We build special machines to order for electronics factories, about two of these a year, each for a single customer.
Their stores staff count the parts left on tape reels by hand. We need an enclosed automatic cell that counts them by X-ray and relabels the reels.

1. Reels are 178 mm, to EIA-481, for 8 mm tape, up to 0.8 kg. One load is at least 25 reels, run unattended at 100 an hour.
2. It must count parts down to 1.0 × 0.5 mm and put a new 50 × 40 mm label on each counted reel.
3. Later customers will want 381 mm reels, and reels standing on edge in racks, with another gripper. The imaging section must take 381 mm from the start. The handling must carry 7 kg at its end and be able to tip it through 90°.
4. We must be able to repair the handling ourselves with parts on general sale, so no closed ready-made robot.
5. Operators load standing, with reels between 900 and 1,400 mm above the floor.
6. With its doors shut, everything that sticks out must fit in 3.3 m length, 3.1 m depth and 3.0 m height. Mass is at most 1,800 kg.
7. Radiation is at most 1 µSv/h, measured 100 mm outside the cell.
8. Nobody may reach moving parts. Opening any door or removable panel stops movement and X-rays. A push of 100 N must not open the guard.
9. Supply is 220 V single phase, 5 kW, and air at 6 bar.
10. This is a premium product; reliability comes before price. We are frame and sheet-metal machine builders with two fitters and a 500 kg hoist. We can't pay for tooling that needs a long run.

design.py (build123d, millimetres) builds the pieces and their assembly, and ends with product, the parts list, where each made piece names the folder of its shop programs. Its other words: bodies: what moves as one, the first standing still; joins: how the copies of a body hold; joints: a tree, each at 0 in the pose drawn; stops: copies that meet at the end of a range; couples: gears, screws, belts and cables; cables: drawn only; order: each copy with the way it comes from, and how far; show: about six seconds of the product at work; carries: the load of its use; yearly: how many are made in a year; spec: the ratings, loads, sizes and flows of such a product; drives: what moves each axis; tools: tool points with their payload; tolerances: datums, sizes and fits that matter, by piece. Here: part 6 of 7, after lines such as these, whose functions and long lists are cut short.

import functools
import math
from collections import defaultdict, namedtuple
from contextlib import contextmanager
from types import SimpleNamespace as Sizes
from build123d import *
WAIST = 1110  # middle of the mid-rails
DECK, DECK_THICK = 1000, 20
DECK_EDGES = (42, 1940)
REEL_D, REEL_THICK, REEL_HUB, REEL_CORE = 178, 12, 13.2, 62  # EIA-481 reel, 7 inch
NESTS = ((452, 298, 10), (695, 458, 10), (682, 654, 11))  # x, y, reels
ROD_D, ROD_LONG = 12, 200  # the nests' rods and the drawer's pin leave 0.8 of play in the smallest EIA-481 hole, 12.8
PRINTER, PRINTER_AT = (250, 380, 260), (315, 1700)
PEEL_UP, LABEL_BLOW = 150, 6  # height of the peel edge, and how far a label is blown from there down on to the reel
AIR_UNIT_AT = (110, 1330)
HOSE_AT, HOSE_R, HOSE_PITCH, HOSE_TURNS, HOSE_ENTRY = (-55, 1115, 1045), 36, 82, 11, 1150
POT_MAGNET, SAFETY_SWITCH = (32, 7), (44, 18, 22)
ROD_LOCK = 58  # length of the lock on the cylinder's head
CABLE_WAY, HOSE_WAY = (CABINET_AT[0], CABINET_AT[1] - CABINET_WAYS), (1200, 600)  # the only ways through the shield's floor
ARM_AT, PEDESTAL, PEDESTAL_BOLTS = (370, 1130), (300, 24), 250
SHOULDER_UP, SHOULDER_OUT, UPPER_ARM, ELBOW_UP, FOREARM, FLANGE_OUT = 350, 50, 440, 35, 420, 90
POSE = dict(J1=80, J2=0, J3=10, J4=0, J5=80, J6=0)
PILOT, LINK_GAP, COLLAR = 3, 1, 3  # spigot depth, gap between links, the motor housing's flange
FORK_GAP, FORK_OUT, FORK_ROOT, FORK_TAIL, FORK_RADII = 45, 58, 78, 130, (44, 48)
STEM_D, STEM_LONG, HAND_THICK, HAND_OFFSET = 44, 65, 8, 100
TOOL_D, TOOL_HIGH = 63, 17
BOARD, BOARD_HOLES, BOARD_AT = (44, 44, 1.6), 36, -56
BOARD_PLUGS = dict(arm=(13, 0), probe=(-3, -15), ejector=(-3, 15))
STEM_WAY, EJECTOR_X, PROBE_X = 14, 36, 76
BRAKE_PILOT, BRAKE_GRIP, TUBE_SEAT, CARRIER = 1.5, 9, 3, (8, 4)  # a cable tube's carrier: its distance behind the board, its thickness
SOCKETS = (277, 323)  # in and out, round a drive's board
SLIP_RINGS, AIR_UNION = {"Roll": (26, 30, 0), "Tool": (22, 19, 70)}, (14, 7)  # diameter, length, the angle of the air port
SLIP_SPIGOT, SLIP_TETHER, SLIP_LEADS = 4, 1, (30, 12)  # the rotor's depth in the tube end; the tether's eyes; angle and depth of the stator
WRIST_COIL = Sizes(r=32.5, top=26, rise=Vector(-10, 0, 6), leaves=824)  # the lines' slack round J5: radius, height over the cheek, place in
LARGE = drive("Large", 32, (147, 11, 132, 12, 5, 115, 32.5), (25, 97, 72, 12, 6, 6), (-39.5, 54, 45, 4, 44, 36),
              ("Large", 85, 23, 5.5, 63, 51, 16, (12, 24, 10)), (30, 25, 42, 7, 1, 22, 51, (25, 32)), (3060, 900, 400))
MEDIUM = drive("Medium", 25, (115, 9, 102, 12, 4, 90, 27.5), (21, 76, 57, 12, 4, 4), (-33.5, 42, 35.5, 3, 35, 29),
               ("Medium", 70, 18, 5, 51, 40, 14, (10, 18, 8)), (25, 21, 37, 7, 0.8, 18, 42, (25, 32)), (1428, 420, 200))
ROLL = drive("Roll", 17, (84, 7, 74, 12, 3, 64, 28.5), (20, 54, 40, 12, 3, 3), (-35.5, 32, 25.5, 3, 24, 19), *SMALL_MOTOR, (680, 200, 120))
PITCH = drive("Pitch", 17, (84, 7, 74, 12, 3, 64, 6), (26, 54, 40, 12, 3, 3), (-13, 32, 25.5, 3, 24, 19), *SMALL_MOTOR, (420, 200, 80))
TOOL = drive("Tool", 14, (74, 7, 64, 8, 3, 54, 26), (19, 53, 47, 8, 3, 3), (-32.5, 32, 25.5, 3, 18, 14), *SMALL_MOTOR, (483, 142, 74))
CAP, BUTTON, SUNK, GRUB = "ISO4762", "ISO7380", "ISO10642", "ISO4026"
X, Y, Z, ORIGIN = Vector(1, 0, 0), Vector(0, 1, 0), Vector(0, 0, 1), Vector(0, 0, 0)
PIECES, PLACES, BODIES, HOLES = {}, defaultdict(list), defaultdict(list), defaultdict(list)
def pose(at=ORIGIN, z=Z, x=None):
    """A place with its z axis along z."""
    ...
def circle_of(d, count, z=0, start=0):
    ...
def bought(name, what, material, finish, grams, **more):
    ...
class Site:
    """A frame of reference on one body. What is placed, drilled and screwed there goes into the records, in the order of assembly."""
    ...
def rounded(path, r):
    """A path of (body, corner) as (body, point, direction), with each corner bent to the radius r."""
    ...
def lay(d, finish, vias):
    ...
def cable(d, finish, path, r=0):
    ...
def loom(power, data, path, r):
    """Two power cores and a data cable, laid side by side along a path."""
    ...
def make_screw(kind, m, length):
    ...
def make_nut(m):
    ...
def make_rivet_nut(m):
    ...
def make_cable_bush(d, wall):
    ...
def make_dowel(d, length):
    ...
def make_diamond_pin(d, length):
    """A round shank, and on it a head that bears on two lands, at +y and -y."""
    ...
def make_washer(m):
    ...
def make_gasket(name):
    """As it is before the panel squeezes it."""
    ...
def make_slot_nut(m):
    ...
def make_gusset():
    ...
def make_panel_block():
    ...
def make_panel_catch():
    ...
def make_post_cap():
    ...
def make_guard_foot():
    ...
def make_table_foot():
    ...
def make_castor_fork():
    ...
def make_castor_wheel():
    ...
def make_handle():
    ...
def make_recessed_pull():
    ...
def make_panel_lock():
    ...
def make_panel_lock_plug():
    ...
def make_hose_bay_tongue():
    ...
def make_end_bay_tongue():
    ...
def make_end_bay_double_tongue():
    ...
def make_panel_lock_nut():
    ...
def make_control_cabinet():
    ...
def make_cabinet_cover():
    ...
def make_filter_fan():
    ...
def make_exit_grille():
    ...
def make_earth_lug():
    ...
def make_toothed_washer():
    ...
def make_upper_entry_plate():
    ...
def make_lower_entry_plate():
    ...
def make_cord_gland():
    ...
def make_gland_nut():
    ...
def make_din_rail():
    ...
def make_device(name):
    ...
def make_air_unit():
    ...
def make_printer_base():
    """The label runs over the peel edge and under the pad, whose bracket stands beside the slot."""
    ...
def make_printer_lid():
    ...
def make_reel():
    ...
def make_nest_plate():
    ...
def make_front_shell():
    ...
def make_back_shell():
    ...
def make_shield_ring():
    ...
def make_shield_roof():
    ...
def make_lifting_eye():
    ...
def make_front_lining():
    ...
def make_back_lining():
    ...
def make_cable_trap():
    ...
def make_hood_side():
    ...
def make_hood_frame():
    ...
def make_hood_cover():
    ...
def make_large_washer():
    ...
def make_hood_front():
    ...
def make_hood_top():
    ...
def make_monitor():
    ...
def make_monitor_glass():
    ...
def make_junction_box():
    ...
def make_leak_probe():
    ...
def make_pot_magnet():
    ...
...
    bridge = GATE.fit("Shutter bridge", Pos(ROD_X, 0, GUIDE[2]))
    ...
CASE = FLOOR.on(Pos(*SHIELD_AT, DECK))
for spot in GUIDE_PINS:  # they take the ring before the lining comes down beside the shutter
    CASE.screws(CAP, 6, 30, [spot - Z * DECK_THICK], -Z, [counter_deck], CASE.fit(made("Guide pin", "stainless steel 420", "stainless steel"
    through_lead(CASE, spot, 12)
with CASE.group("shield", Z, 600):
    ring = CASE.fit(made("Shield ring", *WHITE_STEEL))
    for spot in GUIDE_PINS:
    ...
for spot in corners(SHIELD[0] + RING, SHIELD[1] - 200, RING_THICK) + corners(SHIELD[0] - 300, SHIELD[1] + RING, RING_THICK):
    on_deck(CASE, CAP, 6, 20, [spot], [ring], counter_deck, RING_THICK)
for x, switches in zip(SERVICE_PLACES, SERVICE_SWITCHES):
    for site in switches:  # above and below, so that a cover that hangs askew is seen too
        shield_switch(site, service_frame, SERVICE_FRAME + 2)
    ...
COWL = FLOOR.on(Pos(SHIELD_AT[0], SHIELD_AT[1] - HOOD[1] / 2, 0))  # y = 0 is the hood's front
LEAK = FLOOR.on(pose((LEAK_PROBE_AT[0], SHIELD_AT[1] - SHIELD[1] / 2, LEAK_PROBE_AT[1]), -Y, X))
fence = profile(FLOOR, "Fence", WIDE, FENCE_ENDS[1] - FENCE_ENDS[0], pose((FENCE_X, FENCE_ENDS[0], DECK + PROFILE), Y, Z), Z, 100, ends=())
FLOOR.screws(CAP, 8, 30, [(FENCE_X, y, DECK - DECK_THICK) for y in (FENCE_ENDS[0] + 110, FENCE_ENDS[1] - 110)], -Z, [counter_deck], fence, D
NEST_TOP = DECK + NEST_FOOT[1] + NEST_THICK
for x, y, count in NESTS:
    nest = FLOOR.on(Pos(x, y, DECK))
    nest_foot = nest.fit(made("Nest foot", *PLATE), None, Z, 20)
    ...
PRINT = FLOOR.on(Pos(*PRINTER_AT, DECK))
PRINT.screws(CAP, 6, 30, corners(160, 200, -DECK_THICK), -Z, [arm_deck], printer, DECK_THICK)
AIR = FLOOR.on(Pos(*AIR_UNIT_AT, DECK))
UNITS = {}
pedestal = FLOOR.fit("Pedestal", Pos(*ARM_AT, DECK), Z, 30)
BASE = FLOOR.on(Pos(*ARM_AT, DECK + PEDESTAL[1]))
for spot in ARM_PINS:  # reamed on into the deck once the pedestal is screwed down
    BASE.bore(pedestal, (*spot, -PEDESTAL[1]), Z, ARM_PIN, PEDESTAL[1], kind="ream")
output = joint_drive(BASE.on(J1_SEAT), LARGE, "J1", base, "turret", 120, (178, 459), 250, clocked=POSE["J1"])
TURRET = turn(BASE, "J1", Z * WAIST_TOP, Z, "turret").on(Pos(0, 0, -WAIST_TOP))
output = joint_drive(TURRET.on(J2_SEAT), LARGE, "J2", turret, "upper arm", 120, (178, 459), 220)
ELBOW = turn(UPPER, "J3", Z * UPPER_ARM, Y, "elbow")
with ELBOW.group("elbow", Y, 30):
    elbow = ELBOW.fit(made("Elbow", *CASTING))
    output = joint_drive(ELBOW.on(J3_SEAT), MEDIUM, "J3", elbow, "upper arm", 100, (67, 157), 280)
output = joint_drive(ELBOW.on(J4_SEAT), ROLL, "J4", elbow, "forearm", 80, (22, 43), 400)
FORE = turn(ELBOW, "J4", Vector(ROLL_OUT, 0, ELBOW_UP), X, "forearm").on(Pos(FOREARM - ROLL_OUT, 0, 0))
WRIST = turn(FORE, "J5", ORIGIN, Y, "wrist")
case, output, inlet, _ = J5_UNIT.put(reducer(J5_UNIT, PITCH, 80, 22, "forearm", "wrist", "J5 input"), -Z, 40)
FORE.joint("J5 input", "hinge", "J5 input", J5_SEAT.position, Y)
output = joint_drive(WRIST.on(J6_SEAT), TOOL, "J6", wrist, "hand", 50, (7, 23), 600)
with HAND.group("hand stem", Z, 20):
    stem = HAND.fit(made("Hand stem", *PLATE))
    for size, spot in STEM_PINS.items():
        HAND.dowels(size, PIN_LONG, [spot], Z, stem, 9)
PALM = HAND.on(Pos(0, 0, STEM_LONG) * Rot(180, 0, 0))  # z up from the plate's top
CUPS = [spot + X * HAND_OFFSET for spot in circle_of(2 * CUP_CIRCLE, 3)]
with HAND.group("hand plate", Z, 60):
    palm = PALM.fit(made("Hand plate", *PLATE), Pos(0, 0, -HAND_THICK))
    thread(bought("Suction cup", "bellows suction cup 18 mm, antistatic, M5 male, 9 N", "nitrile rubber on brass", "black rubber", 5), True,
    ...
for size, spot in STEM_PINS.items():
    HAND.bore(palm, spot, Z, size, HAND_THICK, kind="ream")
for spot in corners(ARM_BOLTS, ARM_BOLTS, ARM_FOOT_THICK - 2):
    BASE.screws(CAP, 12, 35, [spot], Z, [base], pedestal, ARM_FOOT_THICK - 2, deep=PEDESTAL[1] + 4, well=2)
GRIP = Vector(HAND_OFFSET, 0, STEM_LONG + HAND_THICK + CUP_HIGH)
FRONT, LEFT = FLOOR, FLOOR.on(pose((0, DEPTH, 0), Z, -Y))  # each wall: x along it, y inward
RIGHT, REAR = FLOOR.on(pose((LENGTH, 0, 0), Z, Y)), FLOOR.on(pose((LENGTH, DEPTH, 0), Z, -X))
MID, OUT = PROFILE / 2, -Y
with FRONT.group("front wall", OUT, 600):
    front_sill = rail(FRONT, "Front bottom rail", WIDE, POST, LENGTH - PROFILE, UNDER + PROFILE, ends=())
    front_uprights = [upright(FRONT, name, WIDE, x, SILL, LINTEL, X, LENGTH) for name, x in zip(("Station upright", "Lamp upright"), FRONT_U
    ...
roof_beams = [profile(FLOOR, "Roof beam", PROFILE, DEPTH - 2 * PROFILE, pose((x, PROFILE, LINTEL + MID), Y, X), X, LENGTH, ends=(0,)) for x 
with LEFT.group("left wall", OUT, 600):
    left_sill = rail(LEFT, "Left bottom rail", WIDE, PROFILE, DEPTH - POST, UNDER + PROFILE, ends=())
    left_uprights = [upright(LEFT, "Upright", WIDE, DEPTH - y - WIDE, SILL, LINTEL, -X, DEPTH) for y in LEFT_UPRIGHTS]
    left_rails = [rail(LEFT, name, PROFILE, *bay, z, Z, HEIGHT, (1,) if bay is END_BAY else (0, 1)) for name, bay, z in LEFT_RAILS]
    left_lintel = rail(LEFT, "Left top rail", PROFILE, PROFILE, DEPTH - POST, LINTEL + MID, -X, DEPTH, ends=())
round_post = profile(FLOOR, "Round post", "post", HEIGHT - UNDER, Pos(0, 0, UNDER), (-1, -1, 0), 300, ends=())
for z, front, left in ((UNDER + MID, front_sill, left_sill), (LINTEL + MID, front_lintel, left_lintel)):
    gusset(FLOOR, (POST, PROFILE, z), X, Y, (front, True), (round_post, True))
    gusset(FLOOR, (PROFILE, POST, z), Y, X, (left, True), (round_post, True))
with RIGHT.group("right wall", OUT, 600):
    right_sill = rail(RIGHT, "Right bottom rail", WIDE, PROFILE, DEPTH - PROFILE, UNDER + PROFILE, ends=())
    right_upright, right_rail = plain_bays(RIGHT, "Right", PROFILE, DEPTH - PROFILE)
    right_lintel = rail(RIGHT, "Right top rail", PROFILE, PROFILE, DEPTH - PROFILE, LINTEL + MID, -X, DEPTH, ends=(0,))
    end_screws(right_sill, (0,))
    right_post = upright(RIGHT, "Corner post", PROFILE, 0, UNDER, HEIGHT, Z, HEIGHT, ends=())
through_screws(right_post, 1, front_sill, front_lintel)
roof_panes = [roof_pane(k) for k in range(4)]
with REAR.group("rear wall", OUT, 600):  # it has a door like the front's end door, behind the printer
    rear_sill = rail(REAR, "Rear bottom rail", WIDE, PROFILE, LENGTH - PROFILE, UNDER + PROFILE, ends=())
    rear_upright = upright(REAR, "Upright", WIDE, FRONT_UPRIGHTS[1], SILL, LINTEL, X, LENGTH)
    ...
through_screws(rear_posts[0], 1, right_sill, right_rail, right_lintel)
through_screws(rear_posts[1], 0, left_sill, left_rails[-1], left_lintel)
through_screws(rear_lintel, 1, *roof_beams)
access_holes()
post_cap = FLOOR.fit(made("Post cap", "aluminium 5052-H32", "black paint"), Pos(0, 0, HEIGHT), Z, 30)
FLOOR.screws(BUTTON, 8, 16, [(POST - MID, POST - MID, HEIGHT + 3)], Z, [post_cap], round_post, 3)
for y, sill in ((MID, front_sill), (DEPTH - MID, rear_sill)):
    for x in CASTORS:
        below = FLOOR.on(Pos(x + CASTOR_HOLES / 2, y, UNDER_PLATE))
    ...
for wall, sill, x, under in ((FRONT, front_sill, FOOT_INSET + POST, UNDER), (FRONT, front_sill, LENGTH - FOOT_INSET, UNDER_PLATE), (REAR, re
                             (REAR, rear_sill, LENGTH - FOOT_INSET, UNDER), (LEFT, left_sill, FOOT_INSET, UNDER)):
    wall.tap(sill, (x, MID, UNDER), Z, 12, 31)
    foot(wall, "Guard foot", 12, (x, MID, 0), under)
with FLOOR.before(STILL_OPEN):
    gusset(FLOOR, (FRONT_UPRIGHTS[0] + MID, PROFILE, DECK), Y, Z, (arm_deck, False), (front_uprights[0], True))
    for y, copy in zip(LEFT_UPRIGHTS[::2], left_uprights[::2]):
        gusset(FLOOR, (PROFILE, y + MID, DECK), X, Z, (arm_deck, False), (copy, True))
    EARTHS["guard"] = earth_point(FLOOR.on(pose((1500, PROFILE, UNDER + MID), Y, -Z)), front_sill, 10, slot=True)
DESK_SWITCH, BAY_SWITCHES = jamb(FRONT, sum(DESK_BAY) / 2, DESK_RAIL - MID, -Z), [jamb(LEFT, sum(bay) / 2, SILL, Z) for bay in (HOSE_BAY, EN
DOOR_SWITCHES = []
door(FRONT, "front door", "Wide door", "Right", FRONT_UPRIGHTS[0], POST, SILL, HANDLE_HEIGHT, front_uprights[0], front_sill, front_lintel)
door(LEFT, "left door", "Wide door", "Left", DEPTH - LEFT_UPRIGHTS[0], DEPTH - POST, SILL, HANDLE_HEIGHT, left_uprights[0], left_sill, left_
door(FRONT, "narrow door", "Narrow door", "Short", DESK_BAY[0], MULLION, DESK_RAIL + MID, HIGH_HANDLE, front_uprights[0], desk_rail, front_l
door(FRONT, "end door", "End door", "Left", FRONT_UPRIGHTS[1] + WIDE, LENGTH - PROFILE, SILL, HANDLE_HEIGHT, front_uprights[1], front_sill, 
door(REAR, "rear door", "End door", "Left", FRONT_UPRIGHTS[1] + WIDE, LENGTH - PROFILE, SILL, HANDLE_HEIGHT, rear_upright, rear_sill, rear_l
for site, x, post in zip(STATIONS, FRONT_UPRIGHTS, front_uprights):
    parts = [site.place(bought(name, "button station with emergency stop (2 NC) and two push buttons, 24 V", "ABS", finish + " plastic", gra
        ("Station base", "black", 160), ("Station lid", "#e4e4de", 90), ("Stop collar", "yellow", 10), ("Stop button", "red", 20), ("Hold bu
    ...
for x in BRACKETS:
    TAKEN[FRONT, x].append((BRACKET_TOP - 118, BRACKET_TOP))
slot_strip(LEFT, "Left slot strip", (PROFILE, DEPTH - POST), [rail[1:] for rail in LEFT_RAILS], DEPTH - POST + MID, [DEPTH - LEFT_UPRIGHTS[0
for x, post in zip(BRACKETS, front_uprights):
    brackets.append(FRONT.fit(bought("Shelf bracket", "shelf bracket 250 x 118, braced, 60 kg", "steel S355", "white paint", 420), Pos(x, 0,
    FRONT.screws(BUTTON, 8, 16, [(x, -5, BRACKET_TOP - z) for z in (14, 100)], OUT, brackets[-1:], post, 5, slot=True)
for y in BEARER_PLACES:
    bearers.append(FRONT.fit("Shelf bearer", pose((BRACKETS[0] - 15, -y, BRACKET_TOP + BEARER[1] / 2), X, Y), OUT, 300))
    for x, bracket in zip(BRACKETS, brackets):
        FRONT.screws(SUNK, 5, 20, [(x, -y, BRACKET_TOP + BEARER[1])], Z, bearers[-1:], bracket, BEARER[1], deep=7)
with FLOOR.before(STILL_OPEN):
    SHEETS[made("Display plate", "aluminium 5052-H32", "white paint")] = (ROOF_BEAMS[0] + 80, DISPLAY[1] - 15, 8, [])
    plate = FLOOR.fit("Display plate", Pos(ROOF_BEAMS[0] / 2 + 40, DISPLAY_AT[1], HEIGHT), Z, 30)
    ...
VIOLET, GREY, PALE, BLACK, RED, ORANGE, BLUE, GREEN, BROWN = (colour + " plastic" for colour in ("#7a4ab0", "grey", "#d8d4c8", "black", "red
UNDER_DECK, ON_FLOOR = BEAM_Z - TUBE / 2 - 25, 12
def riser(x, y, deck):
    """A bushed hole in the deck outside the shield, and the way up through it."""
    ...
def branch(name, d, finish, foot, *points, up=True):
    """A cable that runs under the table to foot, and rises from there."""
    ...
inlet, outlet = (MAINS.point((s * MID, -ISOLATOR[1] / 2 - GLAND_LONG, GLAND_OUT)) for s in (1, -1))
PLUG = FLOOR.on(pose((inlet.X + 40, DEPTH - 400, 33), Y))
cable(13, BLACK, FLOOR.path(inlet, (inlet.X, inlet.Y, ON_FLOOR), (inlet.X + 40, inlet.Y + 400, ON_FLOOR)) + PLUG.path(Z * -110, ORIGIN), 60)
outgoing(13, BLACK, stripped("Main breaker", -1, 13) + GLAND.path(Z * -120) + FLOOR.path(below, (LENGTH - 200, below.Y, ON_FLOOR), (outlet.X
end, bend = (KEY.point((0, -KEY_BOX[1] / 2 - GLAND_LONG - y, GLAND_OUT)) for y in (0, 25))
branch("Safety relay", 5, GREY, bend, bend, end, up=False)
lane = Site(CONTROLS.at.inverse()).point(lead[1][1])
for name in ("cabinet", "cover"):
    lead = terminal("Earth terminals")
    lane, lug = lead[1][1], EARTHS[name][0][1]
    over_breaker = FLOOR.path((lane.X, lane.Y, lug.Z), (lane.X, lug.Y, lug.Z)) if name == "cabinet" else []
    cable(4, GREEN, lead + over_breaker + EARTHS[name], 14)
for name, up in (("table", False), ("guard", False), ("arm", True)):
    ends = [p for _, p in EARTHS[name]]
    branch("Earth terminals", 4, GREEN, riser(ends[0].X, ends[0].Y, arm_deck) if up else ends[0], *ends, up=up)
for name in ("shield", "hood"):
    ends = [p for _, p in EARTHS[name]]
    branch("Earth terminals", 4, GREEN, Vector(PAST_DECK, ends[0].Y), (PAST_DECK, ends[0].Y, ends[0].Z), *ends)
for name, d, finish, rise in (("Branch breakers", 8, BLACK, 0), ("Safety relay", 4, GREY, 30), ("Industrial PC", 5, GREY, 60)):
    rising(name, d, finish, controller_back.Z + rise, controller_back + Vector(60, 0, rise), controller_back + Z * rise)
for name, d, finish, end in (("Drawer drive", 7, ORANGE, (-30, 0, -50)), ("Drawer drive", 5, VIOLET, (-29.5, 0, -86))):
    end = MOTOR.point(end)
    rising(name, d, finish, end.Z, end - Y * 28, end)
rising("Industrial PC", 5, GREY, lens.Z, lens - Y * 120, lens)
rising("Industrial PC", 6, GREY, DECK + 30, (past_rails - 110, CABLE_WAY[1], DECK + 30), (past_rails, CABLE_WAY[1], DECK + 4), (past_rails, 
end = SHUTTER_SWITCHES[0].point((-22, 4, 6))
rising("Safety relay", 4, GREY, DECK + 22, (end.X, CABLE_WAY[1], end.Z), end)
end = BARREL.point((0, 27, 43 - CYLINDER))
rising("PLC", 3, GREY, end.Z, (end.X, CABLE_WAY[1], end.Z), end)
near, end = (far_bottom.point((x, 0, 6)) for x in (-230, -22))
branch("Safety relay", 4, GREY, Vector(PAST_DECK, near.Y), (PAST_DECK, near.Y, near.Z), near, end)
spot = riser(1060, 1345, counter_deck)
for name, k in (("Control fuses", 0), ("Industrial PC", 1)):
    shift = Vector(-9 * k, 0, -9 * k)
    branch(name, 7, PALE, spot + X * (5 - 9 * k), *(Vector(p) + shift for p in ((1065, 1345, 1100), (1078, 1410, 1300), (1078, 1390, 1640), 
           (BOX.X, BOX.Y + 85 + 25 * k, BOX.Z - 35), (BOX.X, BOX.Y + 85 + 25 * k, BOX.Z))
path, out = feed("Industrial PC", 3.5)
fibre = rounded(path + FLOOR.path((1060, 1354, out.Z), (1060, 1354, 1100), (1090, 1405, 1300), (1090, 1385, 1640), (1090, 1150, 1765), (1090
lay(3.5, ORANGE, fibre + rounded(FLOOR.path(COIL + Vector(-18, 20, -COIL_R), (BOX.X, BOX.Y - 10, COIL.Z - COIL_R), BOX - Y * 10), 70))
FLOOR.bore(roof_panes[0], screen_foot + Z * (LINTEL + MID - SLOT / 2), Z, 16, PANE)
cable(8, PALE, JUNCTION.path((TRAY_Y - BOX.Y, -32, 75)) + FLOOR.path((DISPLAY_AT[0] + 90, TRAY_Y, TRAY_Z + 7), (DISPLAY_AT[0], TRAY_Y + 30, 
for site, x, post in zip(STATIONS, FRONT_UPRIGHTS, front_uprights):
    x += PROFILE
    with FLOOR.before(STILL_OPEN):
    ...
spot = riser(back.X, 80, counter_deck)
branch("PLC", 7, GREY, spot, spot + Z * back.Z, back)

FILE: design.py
for site in DOOR_SWITCHES:
    end, bend = site.point((0, 20, 16)), site.point((0, 20, 34))
    branch("Safety relay", 4, GREY, riser(bend.X, bend.Y, counter_deck) if end.Z > DECK else bend, bend, end, up=end.Z > DECK)
PIGTAIL = [Vector(x, y, 10) for x, y in ((40, 45), (40, 0), (22, 0))]
end, beside = DESK_SWITCH.point((-SAFETY_SWITCH[0] / 2, 0, 10)), spot - X * 8  # it shares the bush of the touch panel's cable
branch("Safety relay", 4, GREY, beside, beside + Z * end.Z, (beside.X, end.Y, end.Z), end, up=False)
branch("Safety relay", 4, GREY, BAY_SWITCHES[0].point(PIGTAIL[0]), *map(BAY_SWITCHES[0].point, PIGTAIL), up=False)
cable(4, GREY, BAY_SWITCHES[0].path(*[(-x, y, z) for x, y, z in PIGTAIL[::-1]]) + BAY_SWITCHES[1].path(*PIGTAIL))

# Printer and air
spot = riser(AIR_UNIT_AT[0] + 105, AIR_UNIT_AT[1] + 20, arm_deck)
branch("PLC", 7, GREY, spot + Y * 9, spot + Vector(0, 9, DECK + 45), AIR.point((80, 40, 45)), AIR.point((30, 40, 45)))
branch("Safety relay", 5, GREY, spot + X * 10, spot + Vector(10, 0, DECK + 25), AIR.point((115, -50, 25)), AIR.point((25, -50, 25)))  # the dump valve
behind = Vector(PRINTER_AT[0], DECK_EDGES[1] + 10)
for name, finish, x in (("Branch breakers", BLACK, -4), ("Industrial PC", GREY, 4)):
    branch(name, 7, finish, behind + X * x, behind + Vector(x, 0, DECK + 60), PRINT.point((x, PRINTER[1] / 2, 60)))
cable(6, BLUE, AIR.path((0, 40, 62), (0, 40, 100)) + PRINT.path((AIR_UNIT_AT[0] - PRINTER_AT[0], -100, 100), (-PRINTER[0] / 2, -100, 100)))
far = Vector(HOSE_WAY)
for k, z in enumerate((-14, 14 - CYLINDER)):
    port, side = BARREL.point((15, 0, z)), Vector(8 * k - 4, 0, 0)
    down = spot + side - Y * 9
    cable(6, BLUE, AIR.path((14 - 28 * k, 0, 62), (14 - 28 * k, 0, 90 + 12 * k)) + FLOOR.path(down + Z * (DECK + 90 + 12 * k), down + Z * UNDER_DECK, far + side + Z * UNDER_DECK, far + side + Z * port.Z, (far.X + side.X, port.Y, port.Z), port))
port, down, far = BARREL.point((15, 0, ROD_LOCK / 2)), spot + Vector(7.5, 6.5), far + Y * 8
cable(6, BLUE, AIR.path((14, 60, 62), (14, 60, 90)) + FLOOR.path(down + Z * (DECK + 90), down + Z * (UNDER_DECK + 8), far + Z * (UNDER_DECK + 8), far + Z * port.Z, (far.X, port.Y, port.Z), port))
COUPLING = FLOOR.on(pose((-60, 860, 8.5), -Y))
COUPLING.fit(bought("Air coupling", "quick coupling plug for 8 mm hose, 6 bar", "steel", "nickel", 40), None, Z, 20)


def coil_point(k):
    """A quarter turn of the supply hose, which hangs outside the guard."""
    turn, drop = Vector(0, HOSE_R).rotate(Axis.Z, 90 * k), k / (4 * HOSE_TURNS)
    return "frame", Vector(HOSE_AT) - Vector(0, 130 * drop**3, HOSE_PITCH * k / 4) + turn, (Z.cross(turn) * 2 * math.pi - Z * HOSE_PITCH).normalized()


inlet = AIR.point((0, -75, 60))
hose = rounded(FLOOR.path(inlet, inlet - Y * 60, (70, HOSE_ENTRY, WAIST + MID + 6), (-22, HOSE_ENTRY, WAIST + MID + 6), (-38, HOSE_ENTRY, HOSE_AT[2] + 35)), 32)
lay(8, "#d8303c plastic", hose[:-1] + [coil_point(k) for k in range(4 * HOSE_TURNS + 2)] + [("frame", COUPLING.point(ORIGIN), -Y)])


# The arm: a bus from board to board through the hollow joints, with the hand's hose beside it
def polar(r, angle, z):
    return Vector(r, 0, z).rotate(Axis.Z, angle)


def socket(joint, k, depth):
    """From a board's socket straight back."""
    site, d = UNITS[joint]
    return site.path(*(polar(d.bolt - 3, SOCKETS[k], d.board - BOARD[2] - d.socket[2] - z) for z in (0, depth)))


def bus_lane(joint):
    """Where the bus lies in a joint's cable tube; the hose lies across from it."""
    return polar({22: 3.2, 18: 2.7, 12: 2.3}[UNITS[joint][1].tube], SOCKETS[1] - 90, 0)


def through(joint, moving, lane, beyond):
    """Along a joint's cable tube, from inside its rear end to past its output."""
    site, d = UNITS[joint]
    return site.path(lane + Z * d.board) + site.on(body=moving).path(lane + Z * d.out, lane + Z * (d.out + beyond))


def hose_lane(joint):
    return polar(UNITS[joint][1].tube / 2 - 3.2, SOCKETS[1] + 90, 0)


def hose_through(joint, moving, beyond, depth=13):
    site, d = UNITS[joint]
    return site.path(hose_lane(joint) + Z * (d.end - depth)) + through(joint, moving, hose_lane(joint), beyond)


def to_stator(joint, beside=0):
    """From a board's outlet to its slip ring; a core that lies beside the cable takes a wider or a tighter bend."""
    (site, d), (angle, depth) = UNITS[joint], SLIP_LEADS
    start, end = polar(d.bolt - 3, SOCKETS[1], 0), Vector(d.bolt - 3, -3).rotate(Axis.Z, angle)
    start, low = start + (end - start).normalized() * beside, Z * (d.end - depth + beside)
    return site.path(start + Z * (d.board - BOARD[2] - d.socket[2]), start + low, end + low)


def to_union(joint, out):
    """From the radius out into the air port of a slip ring."""
    site, d = UNITS[joint]
    _, long, port = SLIP_RINGS[d.name]
    return site.path(*(polar(r, port, d.end - long - AIR_UNION[1] / 2) for r in (out, AIR_UNION[0] / 2)))


def from_rotor(joint, moving, lane, beyond):
    """From a slip ring's rotor along the cable tube, and past the output: all of it turns as one."""
    site, d = UNITS[joint]
    return site.on(body=moving).path(lane + Z * d.end, lane + Z * (d.out + beyond))


def looped(joint, k, r, moving, beyond):
    """From a board's socket, in a loop of the radius r that takes up the joint's twist, into the cable tube and through it."""
    site, d = UNITS[joint]
    lane, start = bus_lane(joint), polar(d.bolt - 3, SOCKETS[k], 0)
    flare = math.acos(min(1, (start - lane).length / (4 * r) + 0.5))
    neck, out = r * math.tan(flare / 2), (start - lane).normalized() * math.sin(flare)
    side, low = neck + r * math.tan(math.pi / 4 + flare / 2), Z * (d.end - neck)
    turns = [start + low, start + low + (out - Z * math.cos(flare)) * side, lane + low - (out + Z * math.cos(flare)) * side, lane + low]
    return site.path(start + Z * (d.board - BOARD[2] - d.socket[2]), *turns) + through(joint, moving, lane, beyond)


for site, d in UNITS.values():
    lead = lead_way(d).position
    for phase in circle_of(0.5 * lead_d(d), 3):
        cable(round(0.42 * lead_d(d), 1), ORANGE, site.path(*(lead + phase + Z * z for z in (d.stack_top - d.stack - d.coil, d.board - BOARD[2]))))
    for angle, finish in ((200, RED), (208, BLACK)):  # the brake's leads
        cable(1.5, finish, site.path(*(polar(d.bolt, angle, z) for z in (d.back - d.brake, d.board))))

DATA, BUS, ELBOW_BUS, WRIST_BUS = 5.2, 6, 3.4, 2  # the data cable, and power cores of 10, 2.5 and 1 mm2
J1_IN = socket("J1", 0, 0)[0][1]
for name, d, finish, side in (("Bus fuses", BUS, RED, -6.5), ("Bus fuses", BUS, BLACK, 0), ("Arm controller", DATA, VIOLET, 6.5)):
    branch(name, d, finish, J1_IN + X * side, J1_IN + X * side)
BEHIND_J2, ARM_WAY, FORK_WAY = socket("J2", 0, 22), ARM_IN - ARM_MID + PILOT, -FORK_OUT - 12
WRIST_BEND, WRIST_LANE, HOSE_BEND, HOSE_BESIDE = 16, 30, 12.5, 4.8


def up_the_turret(air):
    rise = SHOULDER + Vector(-53, 0, -19 + 19 * air)
    return TURRET.path((0, 12 * air, 262), Vector(rise.X, 20, 305), rise + Y * 36, rise + Y * Site(TURRET.at.inverse()).point(BEHIND_J2[1][1]).Y)


def round_the_trunnion(s, bend, before, after):
    """A line from the forearm into the wrist, s further out than the data cable. Under the cable cover it lies in two loose turns round J5, tied at their ends only:
    the joint's whole range winds them to a mean radius of 25 or lets them out to 34, so the line bends and is not twisted."""
    coil, top = WRIST_COIL, -FORK_OUT - WRIST_COIL.top
    eye, rise = coil.rise + Vector(WRIST_BEND, 0, -WRIST_BEND), coil.rise + Z * s  # the middle of the first bend that lies flat
    first, tight = eye.get_angle(X), eye.length + WRIST_BEND
    sweep, steps = coil.leaves - first - POSE["J5"], 15

    def on_coil(turned):
        r = coil.r - (coil.r - tight) * (1 + math.cos(math.radians(min(turned, 180)))) / 2
        return WRIST.point(Vector(r + s, top + (FORK_WAY - top) * turned / sweep, 0).rotate(Axis.Y, first + turned))

    turns = [sweep * k / steps for k in range(steps - 1, -1, -1)]
    vias = [("forearm" if turned > sweep / 2 else "wrist", on_coil(turned), (on_coil(turned - 1) - on_coil(turned + 1)).normalized()) for turned in turns]
    vias += [("wrist", WRIST.point(eye + Vector(WRIST_BEND + s, top, 0).rotate(Axis.Y, angle)), WRIST.way(Z.rotate(Axis.Y, angle))) for angle in (10, -40)]
    inward = WRIST.path(rise + Vector(WRIST_BEND, top, 0), rise + Y * top, wrist_lane(s) + X * rise.X)
    return rounded([*before, ("forearm", on_coil(sweep))], bend) + vias + rounded(inward + after, bend)


def wrist_lane(s):
    """Between the motor of J6 and the wrist's wall."""
    z = WRIST_COIL.rise.Z + s
    return Vector(0, -math.sqrt(WRIST_LANE**2 - z**2), z)


loom(BUS, DATA, looped("J1", 1, 22, "turret", 18) + up_the_turret(0) + BEHIND_J2[::-1], 22)

loom(ELBOW_BUS, DATA, looped("J2", 1, 18.5, "upper arm", ARM_WAY) + looped("J3", 0, 18.5, "upper arm", ARM_WAY)[::-1], 18.5)
loom(WRIST_BUS, DATA, socket("J3", 1, 19) + ELBOW.path((40, 50, 10)) + socket("J4", 0, 18)[::-1], 18)
for d, finish, side, s in ((DATA, VIOLET, 0, 0), (WRIST_BUS, RED, -1, -3.8), (WRIST_BUS, BLACK, 1, -6)):  # flat, side by side, through the wrist
    lane, z = polar(3.8 * side, SOCKETS[1] + 8 * side, 0) if side else bus_lane("J4"), 3.7 * side
    cable(d, finish, to_stator("J4", z), WRIST_BEND - z)
    tube = from_rotor("J4", "forearm", lane, 25)
    inlet = Site(FORE.at.inverse()).point(tube[0][1]) + Vector(0, -24, -8)
    cable(d, finish, tube + FORE.path(*((x, inlet.Y, inlet.Z) for x in (-165, PITCH_MOTOR_X - 18.5))), WRIST_BEND)
    plug = Site(WRIST.at.inverse()).point(socket("J6", 0, 0)[0][1]) + Z * (2.2 + s)
    x = plug.X - 19 - s
    under_slip_ring = WRIST.path(wrist_lane(s) + X * x, (x, -15, -24), (x, 12, -24), (x, plug.Y, plug.Z), plug)
    lay(d, finish, round_the_trunnion(s, WRIST_BEND + s, FORE.path((-132, -38, -s), (-132, FORK_WAY, -s)), under_slip_ring))
PLUGS = {name: Vector(BOARD_AT + x, y, 5 + BOARD[2]) for name, (x, y) in BOARD_PLUGS.items()}
STEM_EXIT, STEM_TURN = STEM_LONG - STEM_WAY, TOOL_HIGH - PILOT + STEM_WAY + 2
cable(3.5, GREY, to_stator("J6"))
cable(3.5, GREY, from_rotor("J6", "hand", bus_lane("J6"), STEM_TURN) + PALM.path(PLUGS["arm"] + Z * (STEM_EXIT - 7 - BOARD[2]), PLUGS["arm"]), 11)
rise = hose_through("J1", "turret", 18)
cable(4, BLUE, AIR.path((0, 20, 62), (0, 20, 120), (105, 20, 120), (105, 20, UNDER_DECK - DECK)) + FLOOR.path((rise[0][1].X, rise[0][1].Y, UNDER_DECK)) + rise + up_the_turret(1)
      + hose_through("J2", "upper arm", ARM_WAY, 20) + hose_through("J3", "upper arm", ARM_WAY)[::-1] + to_union("J4", 50), HOSE_BEND)
to_the_cover = from_rotor("J4", "forearm", hose_lane("J4"), 25) + FORE.path((-152, -18, 2), (-150, FORK_WAY, -HOSE_BESIDE))
lay(4, BLUE, round_the_trunnion(HOSE_BESIDE, HOSE_BEND, to_the_cover, to_union("J6", WRIST_LANE)))
cable(4, BLUE, from_rotor("J6", "hand", hose_lane("J6"), STEM_TURN) + PALM.path((EJECTOR_X, 0, STEM_EXIT - 2), (EJECTOR_X, 0, 34)), HOSE_BEND)
for name, start, side in (("probe", Vector(PROBE_X, 0, 30), -1), ("ejector", Vector(EJECTOR_X, 12, 34), 1)):
    cable(3, BLACK, PALM.path(start, (start.X, start.Y, 52), (10, side * 36, 52), PLUGS[name] + Z * 35, PLUGS[name]))
ends = [(Vector(EJECTOR_X + 7, -14, 11), X), *((CUPS[k] + Z * 11 + way * s * 10, way) for k, way in ((2, X.rotate(Axis.Z, -30)), (0, Y), (1, X.rotate(Axis.Z, 210))) for s in (-1, 1)), (Vector(EJECTOR_X + 7, 14, 11), -X)]
for pair in zip(ends[::2], ends[1::2]):  # the vacuum ring
    lay(4, BLUE, [("hand", PALM.point(p), PALM.way(way)) for p, way in pair])


def reach(x, y, z, aside=0, **more):
    """Joint values that bring the middle of the held reel's top to a place, with the reel level and the hand turned aside from the arm's plane."""
    dx, dy = x - ARM_AT[0], y - ARM_AT[1]
    ahead, beside, _ = Vector(HAND_OFFSET, 0).rotate(Axis.Z, aside)
    radius = math.sqrt(dx**2 + dy**2 - beside**2)
    out, up = radius - ahead - SHOULDER_OUT, z + GRIP.Z + FLANGE_OUT - DECK - PEDESTAL[1] - SHOULDER_UP
    span, fore = math.hypot(out, up), math.hypot(FOREARM, ELBOW_UP)
    j2 = 90 - math.degrees(math.atan2(up, out) + math.acos((UPPER_ARM**2 + span**2 - fore**2) / (2 * UPPER_ARM * span)))
    j3 = 90 + math.degrees(math.atan2(ELBOW_UP, FOREARM) - math.acos((UPPER_ARM**2 + fore**2 - span**2) / (2 * UPPER_ARM * fore)))
    angles = dict(J1=math.degrees(math.atan2(dy, dx) - math.atan2(beside, radius)), J2=j2, J3=j3, J4=0, J5=90 - j2 - j3, J6=-aside) | more
    return {joint: round(angle - POSE[joint], 2) for joint, angle in angles.items()}


def tidy(steps):
    """Drops empty steps, and groups of a single step."""
    out = []
    for step in steps:
        if "group" in step:
            out.append({"group": step["group"], "steps": tidy(step["steps"])})
        elif step["put"] and step["put"][0].startswith("@") and len(out[-1]["steps"]) == 1:
            out.append(step | {"put": out.pop()["steps"][0]["put"]})
        elif step["put"]:
            out.append(step)
    return out


def plunge(x, y, top, bottom, steps, let_go=False):
    """Moves that follow a vertical line; a reel that is let go stays where it was."""
    rises = [(bottom - top) * k / steps for k in range(1, steps + 1)]
    return [{"move": reach(x, y, top + rise) | {"reel": rise * let_go}, "seconds": 0.1, "steady": True} for rise in rises]


STACK = NESTS[2][:2]
CLEAR, ON_STACK = NEST_TOP + ROD_LONG + 2 * REEL_THICK, NEST_TOP + (NESTS[2][2] + 1) * REEL_THICK + 0.5
LABEL = Vector(PRINTER_AT[0], PRINTER_AT[1] - PRINTER[1] / 2 - REEL_D / 2 - 4, DECK + PEEL_UP - LABEL_BLOW)  # the whole pad lies over the reel, between hand and rim


def copies(name, piece):
    return [at * piece for at in PLACES[name]]


if __name__ == "__main__":
    assembly = Compound(children=[
        *copies("Table beam", make_table_beam()),  # Table beam
        *copies("Table cross beam", make_table_cross_beam()),  # Table cross beam
        *copies("Arm bearer", make_arm_bearer()),  # Arm bearer
        *copies("Table leg", make_table_leg()),  # Table leg
        *copies("Table stretcher", make_table_stretcher()),  # Table stretcher
        *copies("Table tie", make_table_tie()),  # Table tie
        *copies("Cabinet bearer", make_cabinet_bearer()),  # Cabinet bearer
        *copies("Foot plate", make_foot_plate()),  # Foot plate
        *copies("Table foot", make_table_foot()),  # Table foot
        *copies("ISO4032 M16", make_nut(16)),  # ISO4032 M16
        *copies("ISO7089 M16", make_washer(16)),  # ISO7089 M16
        *copies("Rivet nut M12", make_rivet_nut(12)),  # Rivet nut M12
        *copies("Rivet nut M8", make_rivet_nut(8)),  # Rivet nut M8
        *copies("Control cabinet", make_control_cabinet()),  # Control cabinet
        *copies("ISO7380 M8x20", make_screw(BUTTON, 8, 20)),  # ISO7380 M8x20
        *copies("Rivet nut M4", make_rivet_nut(4)),  # Rivet nut M4
        *copies("Filter fan", make_filter_fan()),  # Filter fan
        *copies("Exit grille", make_exit_grille()),  # Exit grille
        *copies("Upper entry plate", make_upper_entry_plate()),  # Upper entry plate
        *copies("Lower entry plate", make_lower_entry_plate()),  # Lower entry plate
        *copies("DIN rail", make_din_rail()),  # DIN rail
        *copies("ISO7380 M5x10", make_screw(BUTTON, 5, 10)),  # ISO7380 M5x10
        *copies("Mains filter", make_device("Mains filter")),  # Mains filter
        *copies("Main breaker", make_device("Main breaker")),  # Main breaker
        *copies("Contactor", make_device("Contactor")),  # Contactor
        *copies("Drive supply", make_device("Drive supply")),  # Drive supply
        *copies("Control supply", make_device("Control supply")),  # Control supply
        *copies("Earth terminals", make_device("Earth terminals")),  # Earth terminals
        *copies("Branch breakers", make_device("Branch breakers")),  # Branch breakers
        *copies("Bus fuses", make_device("Bus fuses")),  # Bus fuses
        *copies("Control fuses", make_device("Control fuses")),  # Control fuses
        *copies("Safety relay", make_device("Safety relay")),  # Safety relay
        *copies("PLC", make_device("PLC")),  # PLC
        *copies("Arm controller", make_device("Arm controller")),  # Arm controller
        *copies("Drawer drive", make_device("Drawer drive")),  # Drawer drive
        *copies("Industrial PC", make_device("Industrial PC")),  # Industrial PC
        *copies("Toothed washer", make_toothed_washer()),  # Toothed washer
        *copies("Earth lug", make_earth_lug()),  # Earth lug
        *copies("Cord gland", make_cord_gland()),  # Cord gland
        *copies("Gland nut", make_gland_nut()),  # Gland nut
        *copies("Cabinet cover", make_cabinet_cover()),  # Cabinet cover
        *copies("ISO4762 M6x30", make_screw(CAP, 6, 30)),  # ISO4762 M6x30
        *copies("Arm deck", make_arm_deck()),  # Arm deck
        *copies("ISO10642 M8x40", make_screw(SUNK, 8, 40)),  # ISO10642 M8x40
        *copies("Counter deck", make_counter_deck()),  # Counter deck
        *copies("Lead floor", make_lead_sheet("Lead floor")),  # Lead floor
        *copies("Cable trap", make_cable_trap()),  # Cable trap
        *copies("Beam stop", make_lead_sheet("Beam stop")),  # Beam stop
        *copies("Detector", make_detector()),  # Detector
        *copies("ISO10642 M4x30", make_screw(SUNK, 4, 30)),  # ISO10642 M4x30
        *copies("ISO2338 5x16", make_dowel(5, 16)),  # ISO2338 5x16
        *copies("Guide rail", make_guide_rail()),  # Guide rail
        *copies("ISO4762 M4x20", make_screw(CAP, 4, 20)),  # ISO4762 M4x20
        *copies("Guide block", make_guide_block()),  # Guide block
        *copies("Drawer", make_drawer()),  # Drawer
        *copies("Drawer window", make_drawer_window()),  # Drawer window
        *copies("Drawer pin", make_drawer_pin()),  # Drawer pin
        *copies("Reel", make_reel()),  # Reel
        *copies("ISO4762 M4x16", make_screw(CAP, 4, 16)),  # ISO4762 M4x16
        *copies("Bumper", make_bumper()),  # Bumper
        *copies("Ball screw", make_ball_screw()),  # Ball screw
        *copies("Ball nut", make_ball_nut()),  # Ball nut
        *copies("Nut bracket", make_nut_bracket()),  # Nut bracket
        *copies("ISO4762 M5x25", make_screw(CAP, 5, 25)),  # ISO4762 M5x25
        *copies("Fixed support", make_fixed_support()),  # Fixed support
        *copies("Fixed support ring", make_fixed_support_ring()),  # Fixed support ring
        *copies("Floating support", make_floating_support()),  # Floating support
        *copies("Floating support ring", make_floating_support_ring()),  # Floating support ring
        *copies("Drawer motor", make_drawer_motor()),  # Drawer motor
        *copies("Drawer motor shaft", make_drawer_motor_shaft()),  # Drawer motor shaft
        *copies("Drawer encoder", make_drawer_encoder()),  # Drawer encoder
        *copies("Drawer motor plate", make_drawer_motor_plate()),  # Drawer motor plate
        *copies("ISO7089 M4", make_washer(4)),  # ISO7089 M4
        *copies("Drawer motor pulley", make_drawer_motor_pulley()),  # Drawer motor pulley
        *copies("ISO4026 M4x5", make_screw(GRUB, 4, 5)),  # ISO4026 M4x5
        *copies("Drawer pulley", make_drawer_pulley()),  # Drawer pulley
        *copies("Drawer belt", make_drawer_belt()),  # Drawer belt
        *copies("Shutter guide", make_shutter_guide()),  # Shutter guide
        *copies("ISO4762 M6x40", make_screw(CAP, 6, 40)),  # ISO4762 M6x40
        *copies("Shield switch", make_shield_switch()),  # Shield switch
        *copies("Shutter", make_shutter()),  # Shutter
        *copies("Shutter lead", make_lead_sheet("Shutter lead")),  # Shutter lead
        *copies("Shutter lug", make_shutter_lug()),  # Shutter lug
        *copies("Shutter flag", make_shutter_flag()),  # Shutter flag
        *copies("Shutter bridge", make_shutter_bridge()),  # Shutter bridge
        *copies("Shutter cylinder", make_shutter_cylinder()),  # Shutter cylinder
        *copies("Shutter rod", make_shutter_rod()),  # Shutter rod
        *copies("ISO4762 M6x20", make_screw(CAP, 6, 20)),  # ISO4762 M6x20
        *copies("ISO4035 M10x1.25", make_nut(10)),  # ISO4035 M10x1.25
        *copies("Guide pin", make_guide_pin()),  # Guide pin
        *copies("Shield ring", make_shield_ring()),  # Shield ring
        *copies("Front shell", make_front_shell()),  # Front shell
        *copies("Back shell", make_back_shell()),  # Back shell

        *copies("Shield roof", make_shield_roof()),  # Shield roof
        *copies("Service frame", make_service_frame()),  # Service frame
        *copies("Front lining", make_front_lining()),  # Front lining
        *copies("Back lining", make_back_lining()),  # Back lining
        *copies("Seam strip", make_lead_sheet("Seam strip")),  # Seam strip
        *copies("Lifting eye", make_lifting_eye()),  # Lifting eye
        *copies("Collimator", make_collimator()),  # Collimator
        *copies("ISO4762 M5x16", make_screw(CAP, 5, 16)),  # ISO4762 M5x16
        *copies("Camera", make_camera()),  # Camera
        *copies("ISO4762 M4x12", make_screw(CAP, 4, 12)),  # ISO4762 M4x12
        *copies("Service cover", make_service_cover()),  # Service cover
        *copies("Cover flag", make_cover_flag()),  # Cover flag
        *copies("Handle", make_handle()),  # Handle
        *copies("X ray source", make_x_ray_source()),  # X ray source
        *copies("ISO4762 M8x20", make_screw(CAP, 8, 20)),  # ISO4762 M8x20
        *copies("Source controller", make_source_controller()),  # Source controller
        *copies("Hood front", make_hood_front()),  # Hood front
        *copies("Hood top", make_hood_top()),  # Hood top
        *copies("Hood back", make_hood_back()),  # Hood back
        *copies("Hood side", make_hood_side()),  # Hood side
        *copies("Hood frame", make_hood_frame()),  # Hood frame
        *copies("Hood lug", make_hood_lug()),  # Hood lug
        *copies("Rivet nut M5", make_rivet_nut(5)),  # Rivet nut M5
        *copies("Cable bush 20x2", make_cable_bush(20, 2)),  # Cable bush 20x2
        *copies("Monitor", make_monitor()),  # Monitor
        *copies("Monitor glass", make_monitor_glass()),  # Monitor glass
        *copies("ISO7380 M4x10", make_screw(BUTTON, 4, 10)),  # ISO7380 M4x10
        *copies("Junction box", make_junction_box()),  # Junction box
        *copies("Large washer", make_large_washer()),  # Large washer
        *copies("Hood cover", make_hood_cover()),  # Hood cover
        *copies("Leak probe", make_leak_probe()),  # Leak probe
        *copies("Pot magnet", make_pot_magnet()),  # Pot magnet
        *copies("Fence", make_fence()),  # Fence
        *copies("Slot nut M8", make_slot_nut(8)),  # Slot nut M8
        *copies("ISO4762 M8x30", make_screw(CAP, 8, 30)),  # ISO4762 M8x30
        *copies("Nest foot", make_nest_foot()),  # Nest foot
        *copies("Nest plate", make_nest_plate()),  # Nest plate
        *copies("ISO10642 M4x12", make_screw(SUNK, 4, 12)),  # ISO10642 M4x12
        *copies("Nest rod", make_nest_rod()),  # Nest rod
        *copies("Printer base", make_printer_base()),  # Printer base
        *copies("Printer lid", make_printer_lid()),  # Printer lid
        *copies("Air unit", make_air_unit()),  # Air unit
        *copies("Pedestal", make_pedestal()),  # Pedestal
        *copies("ISO2338 8x45", make_dowel(8, 45)),  # ISO2338 8x45
        *copies("ISO4762 M12x70", make_screw(CAP, 12, 70)),  # ISO4762 M12x70
        *copies("Arm base", make_arm_base()),  # Arm base
        *copies("Large reducer housing", reducer_housing(LARGE, "Large reducer housing")),  # Large reducer housing
        *copies("Large reducer output", reducer_output(LARGE, "Large reducer output")),  # Large reducer output
        *copies("Large reducer input", reducer_input(LARGE, "Large reducer input")),  # Large reducer input
        *copies("Large reducer seal", reducer_seal(LARGE)),  # Large reducer seal
        *copies("Large rotor shaft", make_large_rotor_shaft()),  # Large rotor shaft
        *copies("ISO4762 M4x8", make_screw(CAP, 4, 8)),  # ISO4762 M4x8
        *copies("Large rotor hub", make_large_rotor_hub()),  # Large rotor hub
        *copies("Large rotor", rotor(LARGE)),  # Large rotor
        *copies("Large motor housing", make_large_motor_housing()),  # Large motor housing
        *copies("Large bearing outer", outer_ring(LARGE.axle, LARGE.bearing, LARGE.bearing_wide)),  # Large bearing outer
        *copies("Large bearing inner", inner_ring(LARGE.axle, LARGE.bearing, LARGE.bearing_wide)),  # Large bearing inner
        *copies("Large wave spring", wave_spring(LARGE)),  # Large wave spring
        *copies("Large stator", stator(LARGE)),  # Large stator
        *copies("Large windings", windings(LARGE)),  # Large windings
        *copies("Large brake", brake(LARGE)),  # Large brake
        *copies("Large brake disc", brake_disc(LARGE)),  # Large brake disc
        *copies("ISO4762 M3x25", make_screw(CAP, 3, 25)),  # ISO4762 M3x25
        *copies("Large encoder ring", encoder_ring(LARGE)),  # Large encoder ring
        *copies("ISO4026 M3x5", make_screw(GRUB, 3, 5)),  # ISO4026 M3x5
        *copies("Large drive board", drive_board(LARGE)),  # Large drive board
        *copies("Large cable tube", make_large_cable_tube()),  # Large cable tube
        *copies("Large tube collar", make_large_tube_collar()),  # Large tube collar
        *copies("Large tube end", make_large_tube_end()),  # Large tube end
        *copies("Large output ring", output_ring(LARGE)),  # Large output ring
        *copies("Large tube bearing outer", outer_ring(*LARGE.tube_bearing, CARRIER[1])),  # Large tube bearing outer
        *copies("Large tube bearing inner", inner_ring(*LARGE.tube_bearing, CARRIER[1])),  # Large tube bearing inner
        *copies("Large tube carrier", make_large_tube_carrier()),  # Large tube carrier
        *copies("Turret hub", make_turret_hub()),  # Turret hub
        *copies("Diamond pin 6x16", make_diamond_pin(6, 16)),  # Diamond pin 6x16
        *copies("Turret", make_turret()),  # Turret
        *copies("Large cap", make_large_cap()),  # Large cap
        *copies("Upper arm", make_upper_arm()),  # Upper arm
        *copies("Elbow", make_elbow()),  # Elbow
        *copies("Medium reducer housing", reducer_housing(MEDIUM, "Medium reducer housing")),  # Medium reducer housing
        *copies("Medium reducer output", reducer_output(MEDIUM, "Medium reducer output")),  # Medium reducer output
        *copies("Medium reducer input", reducer_input(MEDIUM, "Medium reducer input")),  # Medium reducer input
        *copies("Medium reducer seal", reducer_seal(MEDIUM)),  # Medium reducer seal
        *copies("Medium rotor shaft", make_medium_rotor_shaft()),  # Medium rotor shaft
        *copies("ISO4762 M3x8", make_screw(CAP, 3, 8)),  # ISO4762 M3x8
        *copies("Medium rotor hub", make_medium_rotor_hub()),  # Medium rotor hub
        *copies("Medium rotor", rotor(MEDIUM)),  # Medium rotor
        *copies("Medium motor housing", make_medium_motor_housing()),  # Medium motor housing
        *copies("Medium bearing outer", outer_ring(MEDIUM.axle, MEDIUM.bearing, MEDIUM.bearing_wide)),  # Medium bearing outer
        *copies("Medium bearing inner", inner_ring(MEDIUM.axle, MEDIUM.bearing, MEDIUM.bearing_wide)),  # Medium bearing inner
        *copies("Medium wave spring", wave_spring(MEDIUM)),  # Medium wave spring
        *copies("Medium stator", stator(MEDIUM)),  # Medium stator
        *copies("Medium windings", windings(MEDIUM)),  # Medium windings
        *copies("Medium brake", brake(MEDIUM)),  # Medium brake
        *copies("Medium brake disc", brake_disc(MEDIUM)),  # Medium brake disc
        *copies("Medium encoder ring", encoder_ring(MEDIUM)),  # Medium encoder ring
        *copies("Medium drive board", drive_board(MEDIUM)),  # Medium drive board
        *copies("Medium cable tube", make_medium_cable_tube()),  # Medium cable tube
        *copies("Medium tube collar", make_medium_tube_collar()),  # Medium tube collar
        *copies("Medium tube end", make_medium_tube_end()),  # Medium tube end
        *copies("Medium tube carrier", make_medium_tube_carrier()),  # Medium tube carrier
        *copies("Diamond pin 4x16", make_diamond_pin(4, 16)),  # Diamond pin 4x16
        *copies("Small cap", make_small_cap()),  # Small cap
        *copies("Roll reducer housing", reducer_housing(ROLL, "Roll reducer housing")),  # Roll reducer housing
        *copies("Roll reducer output", reducer_output(ROLL, "Roll reducer output")),  # Roll reducer output
        *copies("Roll reducer input", reducer_input(ROLL, "Roll reducer input")),  # Roll reducer input
        *copies("Roll reducer seal", reducer_seal(ROLL)),  # Roll reducer seal
        *copies("Small rotor shaft", make_small_rotor_shaft()),  # Small rotor shaft
        *copies("Small rotor hub", make_small_rotor_hub()),  # Small rotor hub
        *copies("Small rotor", rotor(TOOL)),  # Small rotor
        *copies("Roll motor housing", make_roll_motor_housing()),  # Roll motor housing
        *copies("Small bearing outer", outer_ring(TOOL.axle, TOOL.bearing, TOOL.bearing_wide)),  # Small bearing outer
        *copies("Small bearing inner", inner_ring(TOOL.axle, TOOL.bearing, TOOL.bearing_wide)),  # Small bearing inner
        *copies("Small wave spring", wave_spring(TOOL)),  # Small wave spring
        *copies("Small stator", stator(TOOL)),  # Small stator
        *copies("Small windings", windings(TOOL)),  # Small windings
        *copies("Small brake", brake(TOOL)),  # Small brake
        *copies("Small brake disc", brake_disc(TOOL)),  # Small brake disc
        *copies("Small encoder ring", encoder_ring(TOOL)),  # Small encoder ring
        *copies("Small drive board", drive_board(ROLL)),  # Small drive board
        *copies("Roll cable tube", make_roll_cable_tube()),  # Roll cable tube
        *copies("Small tube collar", make_small_tube_collar()),  # Small tube collar
        *copies("Small tube end", make_small_tube_end()),  # Small tube end
        *copies("Small output ring", output_ring(TOOL)),  # Small output ring
        *copies("Small tube bearing outer", outer_ring(*TOOL.tube_bearing, CARRIER[1])),  # Small tube bearing outer
        *copies("Small tube bearing inner", inner_ring(*TOOL.tube_bearing, CARRIER[1])),  # Small tube bearing inner
        *copies("Small tube carrier", make_small_tube_carrier()),  # Small tube carrier
        *copies("Roll slip ring stator", slip_ring_stator(ROLL)),  # Roll slip ring stator
        *copies("Roll slip ring rotor", slip_ring_rotor(ROLL)),  # Roll slip ring rotor
        *copies("Diamond pin 3x16", make_diamond_pin(3, 16)),  # Diamond pin 3x16
        *copies("ISO4762 M3x16", make_screw(CAP, 3, 16)),  # ISO4762 M3x16
        *copies("Forearm hub", make_forearm_hub()),  # Forearm hub
        *copies("ISO4762 M3x12", make_screw(CAP, 3, 12)),  # ISO4762 M3x12
        *copies("Forearm", make_forearm()),  # Forearm
        *copies("Wrist", make_wrist()),  # Wrist
        *copies("Pitch reducer housing", reducer_housing(PITCH, "Pitch reducer housing")),  # Pitch reducer housing
        *copies("Pitch reducer output", reducer_output(PITCH, "Pitch reducer output")),  # Pitch reducer output
        *copies("Pitch reducer input", reducer_input(PITCH, "Pitch reducer input")),  # Pitch reducer input
        *copies("Pitch reducer seal", reducer_seal(PITCH)),  # Pitch reducer seal
        *copies("Trunnion", make_trunnion()),  # Trunnion
        *copies("Trunnion bearing outer", make_trunnion_bearing_outer()),  # Trunnion bearing outer
        *copies("Trunnion bearing inner", make_trunnion_bearing_inner()),  # Trunnion bearing inner
        *copies("Pitch motor", make_pitch_motor()),  # Pitch motor
        *copies("Pitch motor shaft", make_pitch_motor_shaft()),  # Pitch motor shaft
        *copies("Pitch brake", make_pitch_brake()),  # Pitch brake
        *copies("Pitch encoder", make_pitch_encoder()),  # Pitch encoder
        *copies("Pitch motor plate", make_pitch_motor_plate()),  # Pitch motor plate
        *copies("Pitch motor pulley", make_pitch_motor_pulley()),  # Pitch motor pulley
        *copies("Pitch pulley", make_pitch_pulley()),  # Pitch pulley
        *copies("Pitch belt", make_pitch_belt()),  # Pitch belt
        *copies("Belt cover", make_belt_cover()),  # Belt cover
        *copies("Cable cover", make_cable_cover()),  # Cable cover
        *copies("Tool reducer housing", reducer_housing(TOOL, "Tool reducer housing")),  # Tool reducer housing
        *copies("Tool reducer output", reducer_output(TOOL, "Tool reducer output")),  # Tool reducer output
        *copies("Tool reducer input", reducer_input(TOOL, "Tool reducer input")),  # Tool reducer input
        *copies("Tool reducer seal", reducer_seal(TOOL)),  # Tool reducer seal
        *copies("Tool motor housing", make_tool_motor_housing()),  # Tool motor housing
        *copies("Tool drive board", drive_board(TOOL)),  # Tool drive board
        *copies("Tool cable tube", make_tool_cable_tube()),  # Tool cable tube
        *copies("Tool slip ring stator", slip_ring_stator(TOOL)),  # Tool slip ring stator
        *copies("Tool slip ring rotor", slip_ring_rotor(TOOL)),  # Tool slip ring rotor
        *copies("Wrist cap", make_wrist_cap()),  # Wrist cap
        *copies("Tool flange", make_tool_flange()),  # Tool flange
        *copies("Hand stem", make_hand_stem()),  # Hand stem
        *copies("Hand plate", make_hand_plate()),  # Hand plate
        *copies("Suction cup", make_suction_cup()),  # Suction cup
        *copies("Air tee", make_air_tee()),  # Air tee
        *copies("Ejector", make_ejector()),  # Ejector
        *copies("Probe", make_probe()),  # Probe
        *copies("Spacer", make_spacer()),  # Spacer
        *copies("Hand board", make_hand_board()),  # Hand board
        *copies("ISO4762 M5x80", make_screw(CAP, 5, 80)),  # ISO4762 M5x80
        *copies("ISO4762 M12x35", make_screw(CAP, 12, 35)),  # ISO4762 M12x35
        *copies("Front bottom rail", make_front_bottom_rail()),  # Front bottom rail
        *copies("Station upright", make_station_upright()),  # Station upright
        *copies("Lamp upright", make_lamp_upright()),  # Lamp upright
        *copies("Desk rail", make_desk_rail()),  # Desk rail
        *copies("Mullion", make_mullion()),  # Mullion
        *copies("Operator panel", make_operator_panel()),  # Operator panel
        *copies("Operator panel gasket", make_gasket("Operator panel gasket")),  # Operator panel gasket
        *copies("Front top rail", make_front_top_rail()),  # Front top rail
        *copies("Roof beam", make_roof_beam()),  # Roof beam
        *copies("Left bottom rail", make_left_bottom_rail()),  # Left bottom rail
        *copies("Upright", make_upright()),  # Upright
        *copies("Hose bay rail", make_hose_bay_rail()),  # Hose bay rail
        *copies("Hatch rail", make_hatch_rail()),  # Hatch rail
        *copies("Left top rail", make_left_top_rail()),  # Left top rail
        *copies("Round post", make_round_post()),  # Round post
        *copies("Gusset", make_gusset()),  # Gusset
        *copies("ISO7380 M8x16", make_screw(BUTTON, 8, 16)),  # ISO7380 M8x16
        *copies("Right bottom rail", make_right_bottom_rail()),  # Right bottom rail
        *copies("Right panel", make_right_panel()),  # Right panel
        *copies("Right panel gasket", make_gasket("Right panel gasket")),  # Right panel gasket
        *copies("Right mid rail", make_right_mid_rail()),  # Right mid rail
        *copies("Right pane", make_right_pane()),  # Right pane
        *copies("Right pane gasket", make_gasket("Right pane gasket")),  # Right pane gasket
        *copies("Joining plate", make_joining_plate()),  # Joining plate
        *copies("Right top rail", make_right_top_rail()),  # Right top rail
        *copies("Corner post", make_corner_post()),  # Corner post
        *copies("ISO7380 M8x55", make_screw(BUTTON, 8, 55)),  # ISO7380 M8x55
        *copies("Roof pane A", make_roof_pane_a()),  # Roof pane A
        *copies("Roof pane B", make_roof_pane_b()),  # Roof pane B
        *copies("Roof pane C", make_roof_pane_c()),  # Roof pane C
        *copies("Roof pane D", make_roof_pane_d()),  # Roof pane D
        *copies("Rear bottom rail", make_rear_bottom_rail()),  # Rear bottom rail
        *copies("Rear panel", make_rear_panel()),  # Rear panel
        *copies("Rear panel gasket", make_gasket("Rear panel gasket")),  # Rear panel gasket
        *copies("Rear mid rail", make_rear_mid_rail()),  # Rear mid rail
        *copies("Rear pane", make_rear_pane()),  # Rear pane
        *copies("Rear pane gasket", make_gasket("Rear pane gasket")),  # Rear pane gasket
        *copies("Rear top rail", make_rear_top_rail()),  # Rear top rail
        *copies("Post cap", make_post_cap()),  # Post cap
        *copies("Castor plate", make_castor_plate()),  # Castor plate
        *copies("Castor fork", make_castor_fork()),  # Castor fork
        *copies("Castor wheel", make_castor_wheel()),  # Castor wheel
        *copies("Guard foot", make_guard_foot()),  # Guard foot
        *copies("ISO4032 M12", make_nut(12)),  # ISO4032 M12
        *copies("ISO7089 M12", make_washer(12)),  # ISO7089 M12
        *copies("Slot nut M5", make_slot_nut(5)),  # Slot nut M5
        *copies("Panel block", make_panel_block()),  # Panel block
        *copies("Hose bay pane", make_hose_bay_pane()),  # Hose bay pane
        *copies("Lower hatch pane", make_lower_hatch_pane()),  # Lower hatch pane
        *copies("Middle hatch pane", make_middle_hatch_pane()),  # Middle hatch pane
        *copies("Hatch pane", make_hatch_pane()),  # Hatch pane
        *copies("ISO7380 M5x20", make_screw(BUTTON, 5, 20)),  # ISO7380 M5x20
        *copies("End bay sheet", make_end_bay_sheet()),  # End bay sheet
        *copies("Panel catch", make_panel_catch()),  # Panel catch
        *copies("Hose bay panel", make_hose_bay_panel()),  # Hose bay panel
        *copies("Panel lock", make_panel_lock()),  # Panel lock
        *copies("Panel lock plug", make_panel_lock_plug()),  # Panel lock plug
        *copies("Panel lock nut", make_panel_lock_nut()),  # Panel lock nut
        *copies("Hose bay tongue", make_hose_bay_tongue()),  # Hose bay tongue
        *copies("End bay panel", make_end_bay_panel()),  # End bay panel
        *copies("End bay tongue", make_end_bay_tongue()),  # End bay tongue
        *copies("End bay double tongue", make_end_bay_double_tongue()),  # End bay double tongue
        *copies("Slot nut M4", make_slot_nut(4)),  # Slot nut M4
        *copies("Safety switch", make_safety_switch()),  # Safety switch
        *copies("Desk panel", make_desk_panel()),  # Desk panel
        *copies("Recessed pull", make_recessed_pull()),  # Recessed pull
